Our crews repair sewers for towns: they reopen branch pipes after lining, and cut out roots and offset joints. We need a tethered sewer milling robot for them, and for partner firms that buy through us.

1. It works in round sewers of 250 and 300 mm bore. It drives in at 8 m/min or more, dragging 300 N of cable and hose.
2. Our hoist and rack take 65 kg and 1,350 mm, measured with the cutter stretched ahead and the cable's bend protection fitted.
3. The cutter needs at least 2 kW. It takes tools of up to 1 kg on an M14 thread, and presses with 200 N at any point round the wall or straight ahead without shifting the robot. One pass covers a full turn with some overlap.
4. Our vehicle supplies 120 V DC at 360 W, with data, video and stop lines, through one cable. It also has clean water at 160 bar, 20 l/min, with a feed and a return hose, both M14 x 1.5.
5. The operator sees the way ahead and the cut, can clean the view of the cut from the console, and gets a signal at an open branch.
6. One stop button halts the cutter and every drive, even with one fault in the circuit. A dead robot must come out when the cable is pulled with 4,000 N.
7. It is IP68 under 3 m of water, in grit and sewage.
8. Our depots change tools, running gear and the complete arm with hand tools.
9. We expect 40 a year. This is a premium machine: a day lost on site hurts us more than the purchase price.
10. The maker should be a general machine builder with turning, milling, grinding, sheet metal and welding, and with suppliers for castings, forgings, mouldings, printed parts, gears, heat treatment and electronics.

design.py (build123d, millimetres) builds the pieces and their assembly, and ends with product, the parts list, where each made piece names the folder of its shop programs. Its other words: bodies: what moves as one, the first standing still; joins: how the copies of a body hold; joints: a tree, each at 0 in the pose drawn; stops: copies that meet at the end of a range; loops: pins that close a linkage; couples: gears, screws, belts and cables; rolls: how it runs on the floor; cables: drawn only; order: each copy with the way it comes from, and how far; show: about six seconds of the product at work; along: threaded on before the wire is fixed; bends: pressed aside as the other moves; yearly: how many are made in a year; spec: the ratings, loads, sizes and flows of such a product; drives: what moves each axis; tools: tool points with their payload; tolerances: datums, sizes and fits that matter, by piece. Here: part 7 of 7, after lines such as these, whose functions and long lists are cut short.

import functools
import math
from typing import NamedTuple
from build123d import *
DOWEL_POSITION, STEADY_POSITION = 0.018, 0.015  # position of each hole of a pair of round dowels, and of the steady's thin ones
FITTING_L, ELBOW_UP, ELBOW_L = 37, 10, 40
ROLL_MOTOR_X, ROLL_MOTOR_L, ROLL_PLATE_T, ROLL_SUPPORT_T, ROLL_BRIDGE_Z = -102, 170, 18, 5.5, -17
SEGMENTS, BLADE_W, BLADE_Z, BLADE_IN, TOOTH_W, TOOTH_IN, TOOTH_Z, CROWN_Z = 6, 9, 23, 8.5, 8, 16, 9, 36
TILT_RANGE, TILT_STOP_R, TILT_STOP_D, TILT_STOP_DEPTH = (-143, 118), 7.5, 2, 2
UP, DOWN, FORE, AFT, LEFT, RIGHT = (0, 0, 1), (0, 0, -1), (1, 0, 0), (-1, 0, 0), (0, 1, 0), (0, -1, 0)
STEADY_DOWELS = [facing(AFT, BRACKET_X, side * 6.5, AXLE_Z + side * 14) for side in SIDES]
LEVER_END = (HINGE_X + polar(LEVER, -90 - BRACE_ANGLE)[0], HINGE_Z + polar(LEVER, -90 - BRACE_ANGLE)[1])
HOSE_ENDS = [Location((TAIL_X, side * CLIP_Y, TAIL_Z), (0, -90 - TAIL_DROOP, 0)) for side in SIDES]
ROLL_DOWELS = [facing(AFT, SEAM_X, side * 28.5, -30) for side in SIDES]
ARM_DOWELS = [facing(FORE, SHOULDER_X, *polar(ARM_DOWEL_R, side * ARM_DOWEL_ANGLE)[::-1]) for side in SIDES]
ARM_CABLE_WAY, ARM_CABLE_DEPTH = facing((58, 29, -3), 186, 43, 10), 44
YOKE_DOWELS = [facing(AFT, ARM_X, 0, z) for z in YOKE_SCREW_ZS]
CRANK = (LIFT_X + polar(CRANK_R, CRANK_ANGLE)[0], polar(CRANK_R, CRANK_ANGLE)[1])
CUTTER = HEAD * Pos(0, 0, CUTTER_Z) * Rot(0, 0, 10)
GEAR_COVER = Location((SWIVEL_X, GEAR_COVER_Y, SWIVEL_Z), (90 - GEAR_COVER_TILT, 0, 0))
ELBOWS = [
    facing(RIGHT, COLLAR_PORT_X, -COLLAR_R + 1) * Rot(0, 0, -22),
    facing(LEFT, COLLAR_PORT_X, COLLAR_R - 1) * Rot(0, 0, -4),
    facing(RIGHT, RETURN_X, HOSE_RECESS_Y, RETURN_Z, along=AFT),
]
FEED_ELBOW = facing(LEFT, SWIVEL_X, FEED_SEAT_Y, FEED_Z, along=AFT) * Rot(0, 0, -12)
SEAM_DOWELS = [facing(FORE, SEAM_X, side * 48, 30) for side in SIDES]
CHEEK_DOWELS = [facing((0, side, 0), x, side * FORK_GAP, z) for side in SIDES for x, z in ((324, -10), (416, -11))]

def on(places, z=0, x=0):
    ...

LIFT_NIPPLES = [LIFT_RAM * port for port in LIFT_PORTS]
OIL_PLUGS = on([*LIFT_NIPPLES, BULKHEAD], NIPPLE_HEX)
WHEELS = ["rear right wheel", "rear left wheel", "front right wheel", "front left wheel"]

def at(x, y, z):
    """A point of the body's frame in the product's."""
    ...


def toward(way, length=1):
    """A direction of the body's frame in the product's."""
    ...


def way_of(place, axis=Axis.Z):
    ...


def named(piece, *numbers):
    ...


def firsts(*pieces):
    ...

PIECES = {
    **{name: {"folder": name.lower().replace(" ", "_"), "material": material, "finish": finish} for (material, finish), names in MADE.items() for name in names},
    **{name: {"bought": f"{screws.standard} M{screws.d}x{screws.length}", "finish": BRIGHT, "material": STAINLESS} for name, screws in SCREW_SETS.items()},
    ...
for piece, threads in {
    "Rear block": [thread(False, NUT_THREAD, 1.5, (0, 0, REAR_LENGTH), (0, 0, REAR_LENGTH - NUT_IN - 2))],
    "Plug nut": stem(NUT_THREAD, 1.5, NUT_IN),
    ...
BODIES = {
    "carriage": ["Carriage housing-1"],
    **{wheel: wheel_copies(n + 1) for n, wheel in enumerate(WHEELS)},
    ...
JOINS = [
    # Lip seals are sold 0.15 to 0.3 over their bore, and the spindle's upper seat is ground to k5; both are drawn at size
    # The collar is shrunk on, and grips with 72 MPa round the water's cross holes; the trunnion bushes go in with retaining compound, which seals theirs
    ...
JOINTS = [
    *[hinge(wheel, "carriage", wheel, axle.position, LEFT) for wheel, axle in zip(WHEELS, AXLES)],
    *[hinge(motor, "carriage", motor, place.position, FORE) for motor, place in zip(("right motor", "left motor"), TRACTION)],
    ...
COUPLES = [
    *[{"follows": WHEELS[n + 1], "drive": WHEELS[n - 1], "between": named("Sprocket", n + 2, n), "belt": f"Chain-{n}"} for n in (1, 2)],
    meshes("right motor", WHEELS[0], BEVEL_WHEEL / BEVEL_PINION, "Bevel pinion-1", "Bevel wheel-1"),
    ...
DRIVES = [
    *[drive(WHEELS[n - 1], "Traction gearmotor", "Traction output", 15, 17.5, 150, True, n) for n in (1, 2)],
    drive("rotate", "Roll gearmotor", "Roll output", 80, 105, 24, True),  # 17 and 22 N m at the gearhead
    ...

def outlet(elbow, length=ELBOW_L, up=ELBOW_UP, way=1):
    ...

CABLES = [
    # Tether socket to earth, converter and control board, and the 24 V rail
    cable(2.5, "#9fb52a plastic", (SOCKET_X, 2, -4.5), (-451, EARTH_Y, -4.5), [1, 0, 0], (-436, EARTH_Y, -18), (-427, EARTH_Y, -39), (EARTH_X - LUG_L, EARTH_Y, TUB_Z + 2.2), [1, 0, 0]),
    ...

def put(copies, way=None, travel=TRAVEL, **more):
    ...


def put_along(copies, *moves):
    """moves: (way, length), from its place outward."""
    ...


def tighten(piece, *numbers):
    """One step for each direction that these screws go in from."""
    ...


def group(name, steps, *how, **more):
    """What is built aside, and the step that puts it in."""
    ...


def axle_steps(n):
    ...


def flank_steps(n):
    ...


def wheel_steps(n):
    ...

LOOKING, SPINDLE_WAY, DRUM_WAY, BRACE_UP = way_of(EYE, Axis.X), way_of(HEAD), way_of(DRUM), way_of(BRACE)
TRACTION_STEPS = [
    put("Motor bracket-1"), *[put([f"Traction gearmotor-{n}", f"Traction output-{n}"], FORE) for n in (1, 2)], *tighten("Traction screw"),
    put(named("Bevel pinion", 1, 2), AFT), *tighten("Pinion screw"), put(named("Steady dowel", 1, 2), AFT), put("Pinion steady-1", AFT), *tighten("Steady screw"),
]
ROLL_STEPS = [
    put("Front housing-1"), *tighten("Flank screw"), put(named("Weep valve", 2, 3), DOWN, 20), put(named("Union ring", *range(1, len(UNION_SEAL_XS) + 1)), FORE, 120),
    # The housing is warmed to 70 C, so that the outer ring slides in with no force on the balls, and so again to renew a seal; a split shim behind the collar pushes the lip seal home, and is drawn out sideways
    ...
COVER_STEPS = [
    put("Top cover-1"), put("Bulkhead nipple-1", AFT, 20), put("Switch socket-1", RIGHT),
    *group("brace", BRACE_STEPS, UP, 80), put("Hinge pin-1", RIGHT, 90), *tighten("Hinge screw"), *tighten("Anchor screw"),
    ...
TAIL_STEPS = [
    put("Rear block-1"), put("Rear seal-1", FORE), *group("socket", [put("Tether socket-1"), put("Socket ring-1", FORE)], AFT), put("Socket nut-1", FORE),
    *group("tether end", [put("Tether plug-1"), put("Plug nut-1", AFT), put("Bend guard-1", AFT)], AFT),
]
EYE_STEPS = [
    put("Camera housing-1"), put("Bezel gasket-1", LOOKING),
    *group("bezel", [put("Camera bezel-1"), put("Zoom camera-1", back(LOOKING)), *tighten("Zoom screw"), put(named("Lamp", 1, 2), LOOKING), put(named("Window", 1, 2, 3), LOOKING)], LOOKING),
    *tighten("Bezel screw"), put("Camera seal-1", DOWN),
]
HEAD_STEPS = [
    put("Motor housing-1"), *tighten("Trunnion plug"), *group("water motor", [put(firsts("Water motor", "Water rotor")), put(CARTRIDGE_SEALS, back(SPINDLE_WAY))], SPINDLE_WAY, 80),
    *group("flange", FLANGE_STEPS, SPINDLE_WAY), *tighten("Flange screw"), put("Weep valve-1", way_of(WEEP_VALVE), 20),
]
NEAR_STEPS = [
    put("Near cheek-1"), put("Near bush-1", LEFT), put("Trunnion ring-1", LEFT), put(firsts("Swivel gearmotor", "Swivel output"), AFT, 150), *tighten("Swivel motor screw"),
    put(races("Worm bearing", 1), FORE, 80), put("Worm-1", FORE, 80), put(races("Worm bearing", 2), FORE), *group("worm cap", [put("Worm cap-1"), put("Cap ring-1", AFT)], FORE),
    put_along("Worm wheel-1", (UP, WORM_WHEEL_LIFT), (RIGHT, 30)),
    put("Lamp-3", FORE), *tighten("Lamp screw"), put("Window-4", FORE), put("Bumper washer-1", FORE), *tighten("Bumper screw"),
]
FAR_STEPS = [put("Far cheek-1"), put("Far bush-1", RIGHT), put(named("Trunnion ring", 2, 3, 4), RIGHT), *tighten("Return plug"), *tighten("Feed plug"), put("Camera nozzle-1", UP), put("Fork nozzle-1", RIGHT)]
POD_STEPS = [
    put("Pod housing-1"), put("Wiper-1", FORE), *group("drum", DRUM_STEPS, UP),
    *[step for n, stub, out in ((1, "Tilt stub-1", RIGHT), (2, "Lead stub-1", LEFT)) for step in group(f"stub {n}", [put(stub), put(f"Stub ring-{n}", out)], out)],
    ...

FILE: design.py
ARM_STEPS = [
    put("Arm block-1"), put("Pod socket-1", UP), put("Drive board-1", LEFT), *tighten("Node screw"), put(["Node seal-1", "Port ring-4", *named("Cheek dowel", 3, 4)], LEFT),
    put(["Port ring-3", "Lead ring-1", *named("Cheek dowel", 1, 2)], RIGHT), *group("far cheek", FAR_STEPS, LEFT), *tighten("Cheek screw", 3, 4, 5, 6),
    *group("head", HEAD_STEPS, RIGHT, 90), *group("near cheek", NEAR_STEPS, RIGHT), *tighten("Long cheek screw"), *tighten("Cheek screw", 1, 2), put("Hub washer-5", RIGHT), *tighten("Worm wheel screw"),
    put("Gear gasket-1", way_of(GEAR_COVER)), put("Gear cover-1", way_of(GEAR_COVER)), *tighten("Gear cover screw"), *tighten("Accessory screw"),
    put(["Motor bore ring-1", *named("Yoke dowel", 1, 2)], AFT), put("Yoke-1", AFT), *tighten("Yoke screw"),
    *group("sensor", [put("Sensor bar-1"), put(named("Sensor window", 1, 2), UP), put("Branch sensor-1", DOWN)], UP), *tighten("Bar screw"),
    put("Hose elbow-3", RIGHT), put(["Hose elbow-4", "Cable gland-1", "Rinse tee-1"], LEFT), put("Rinse elbow-2", UP),
    # Every lead is plugged through the open bay before the lid goes on; the pod plugs itself in as it is set down
    put(["Lid seal-1", "Lead ring-2"], UP), put("Arm lid-1", UP), *tighten("Lid screw"), put("Flush valve-1", UP), *group("pod", POD_STEPS, UP), *tighten("Pod screw"),
]
SHOULDER_STEPS = [
    put("Shoulder-1"), put("Pivot bush-1", RIGHT), put("Pivot bush-2", LEFT), put("Grommet-1", way_of(ARM_CABLE_WAY)), put("Arm socket-1", AFT),
    *group("lift cylinder", [put(firsts("Lift barrel", "Lift rod")), put("Trunnion block-1", RIGHT), put("Trunnion block-2", LEFT)], DOWN, 80),
    put(named("Lift nipple", 1, 2), way_of(LIFT_NIPPLES[0]), 30), put("Belly cover-1", DOWN), *tighten("Belly screw"), put(firsts("Bleed cap", "Shoulder plug"), UP), put("Hose guide-1", LEFT), put("Guide plate-1", LEFT), *tighten("Guide screw"),
    *group("arm", ARM_STEPS, FORE, 130), put("Pivot pin-1", RIGHT, 110), put("Crank pin-1", LEFT, 100), *tighten("Pin screw"),
    # The four lines from the roll shaft are plugged in at the open end, with the shoulder held 60 off; their slack coils up in the collar
    put([*named("Oil plug", 1, 2), "Stroke plug-1"], way_of(OIL_PLUGS[0]), 30), put("Arm plug-1", AFT, 30),
]
CUTTER_STEPS = [
    put("Cutter body-1"), *[put(f"{piece}-{k + 1}", way_of(CUTTER * Rot(0, 0, 60 * k + turn), Axis.X), 30) for piece, turn in (("Cutter blade", 30), ("Cutter tooth", 0)) for k in range(SEGMENTS)],
    put("Cutter crown-1", SPINDLE_WAY),
]
ORDER = [
    put("Carriage housing-1"), put("Earth lug-1", UP, 120), *tighten("Earth screw"),
    put("Tray-1", UP, 120), *tighten("Tray screw"), put(named("Thermal pad", 1, 2, 3, 4), UP, 120), put("Control board-1", UP, 120), *tighten("Board screw"),
    put(firsts("Oil pump", "Valve block", "Oil tank", "Accumulator"), UP, 120), *tighten("Pump screw"), *tighten("Valve screw"), *tighten("Vessel screw"),
    put("Converter-1", LEFT), *tighten("Converter screw"),
    *group("tail", TAIL_STEPS, AFT), *tighten("Rear screw"),
    put(["Seam seal-1", *named("Seam dowel", 1, 2)], FORE), *group("front housing", ROLL_STEPS, FORE, 240), *tighten("Tie screw"),
    *group("hose block", [put("Hose block-1"), put(named("Port ring", 1, 2), DOWN), put(named("Hose fitting", 1, 2), AFT)], UP), *tighten("Block screw"),
    *group("body camera", EYE_STEPS, UP), *tighten("Camera screw"),
    *axle_steps(1), *axle_steps(2), put_along("Bevel wheel-1", (LEFT, 17), (UP, 100)), put_along("Bevel wheel-2", (RIGHT, 17), (UP, 100)), *tighten("Bevel screw"),
    # The board lies open until here, and every lead is plugged on it before the traction motors are lowered over it
    *group("traction", TRACTION_STEPS, path=[toward(FORE, 13), toward(UP, 100)]), *tighten("Bracket screw"), put("Line clip-1", RIGHT, 20),
    *axle_steps(3), *axle_steps(4), *flank_steps(1), *flank_steps(2), *tighten("Plate screw"),
    put(["Cover seal-1", "Filling valve-1"], UP), *group("top cover", COVER_STEPS, UP),
    put(firsts("Return hose", "Feed hose"), AFT, 20), put(named("Hose clip", 1, 2), along="Return hose-1"), put(named("Hose clip", 3, 4), along="Feed hose-1"),
    put(named("Hose coupling", 1, 2), way_of(HOSE_ENDS[0])), *tighten("Cover screw"),
    put("Hose elbow-1", RIGHT), put("Hose elbow-2", LEFT), put("Restrictor-1", UP), put("Rinse elbow-1", UP),
    *group("shoulder", SHOULDER_STEPS, FORE), *tighten("Shoulder screw"),
    *[step for n in (1, 2, 3, 4) for step in wheel_steps(n)], *group("cutter", CUTTER_STEPS, SPINDLE_WAY),
]

# Pairs of round dowels in round holes, which each piece has reamed in one set-up: their places, their position's zone, and how far along the dowel each piece lies
DOWEL_PAIRS = [
    (SEAM_DOWELS, DOWEL_POSITION, {"Carriage housing": -3, "Front housing": 3}),
    (ARM_DOWELS, DOWEL_POSITION, {"Collar": -3, "Shoulder": 3}),
    (CHEEK_DOWELS[:2], DOWEL_POSITION, {"Arm block": -3, "Near cheek": 3}),
    (CHEEK_DOWELS[2:], DOWEL_POSITION, {"Arm block": -3, "Far cheek": 3}),
    (YOKE_DOWELS, DOWEL_POSITION, {"Arm block": -3, "Yoke": 3}),
    (ROLL_DOWELS, DOWEL_POSITION, {"Front housing": -3, "Pinion support": 3, "Roll bridge": ROLL_SUPPORT_T + 3}),
    (STEADY_DOWELS, STEADY_POSITION, {"Motor bracket": -3, "Pinion steady": 3}),
]
TOLERANCES = {piece: {"general": "ISO 2768-mK", "features": []} for _, _, levels in DOWEL_PAIRS for piece in levels}
for dowels, position, levels in DOWEL_PAIRS:
    for piece, level in levels.items():
        TOLERANCES[piece]["features"] += [{"at": [round(v, 3) for v in hole.position], "size": "H7", "position": position} for hole in on(dowels, level)]

product = {
    "name": "Sewer milling robot",
    "yearly": 40,
    "pieces": PIECES,
    "bodies": BODIES,
    "joins": JOINS,
    "tolerances": TOLERANCES,
    "joints": JOINTS,
    "loops": [
        {"between": ["brace rod", "brace"], "at": at(LEVER_END[0], 0, LEVER_END[1]), "axis": toward(LEFT)},
        {"between": ["lift rod", "arm"], "at": at(CRANK[0], 0, CRANK[1]), "axis": toward(LEFT)},
    ],
    "stops": [{"joint": "camera tilt", "at": end, "between": ["Drum-1", "Tilt stop-1"]} for end in TILT_RANGE],
    "couples": COUPLES,
    "bends": [["Wiper-1", "Drum-1"]],
    "rolls": {"along": toward(FORE), "wheels": [[wheel, f"Tyre-{n + 1}"] for n, wheel in enumerate(WHEELS)]},
    "drives": DRIVES,
    "tools": [{"on": "Cutter body-1", "at": at(*(CUTTER * Pos(0, 0, CROWN_Z + 6)).position), "payload_kg": 1}],
    "cables": CABLES,
    "order": ORDER,
    "show": [
        {"move": {"roll": 150, "brace": -30}, "seconds": 1},
        {"move": {"brace": 14, "camera tilt": -25}, "seconds": 0.8},
        {"light": True, "seconds": 0.2},
        {"move": {"lift": 50, "swivel": 20, "spindle": 1080}, "seconds": 1.2},
        {"move": {"lift": 28, "swivel": 0, "spindle": 1440}, "seconds": 0.5},
        {"move": {"rotate": 60, "spindle": 2160}, "seconds": 0.9},
        {"move": {"rotate": -35, "swivel": 65, "spindle": 3600}, "seconds": 1.4},
        {"move": {"rotate": 0, "lift": 0, "swivel": 0, "brace": 0, "camera tilt": 0}, "seconds": 1},
    ],
    "spec": {
        "grams": 55000,
        "volts": 120, "watts": 360, "ip": 68,
        "flows": [
            {"of": "water", "bar": 160, "in": at(*start), "out": at(*end), "bore": 4}
            for start, end in (
                ((HOSE_ENDS[1] * Pos(0, 0, 20)).position, outlet(ELBOWS[1], ELBOW_L - 2)[0]),
                (outlet(FEED_ELBOW, ELBOW_L - 2)[0], outlet(ELBOWS[2], ELBOW_L - 2)[0]),
                (outlet(ELBOWS[0], ELBOW_L - 2)[0], (HOSE_ENDS[0] * Pos(0, 0, 20)).position),
            )
        ],
        "loads": [
            {"on": "Cutter body-1", "newtons": 200, "way": toward(DOWN)},
            {"on": "Roller-1", "newtons": 530, "way": toward(DOWN)},
            {"on": "Rear block-1", "newtons": 4000, "way": toward(AFT)},
        ],
    },
}
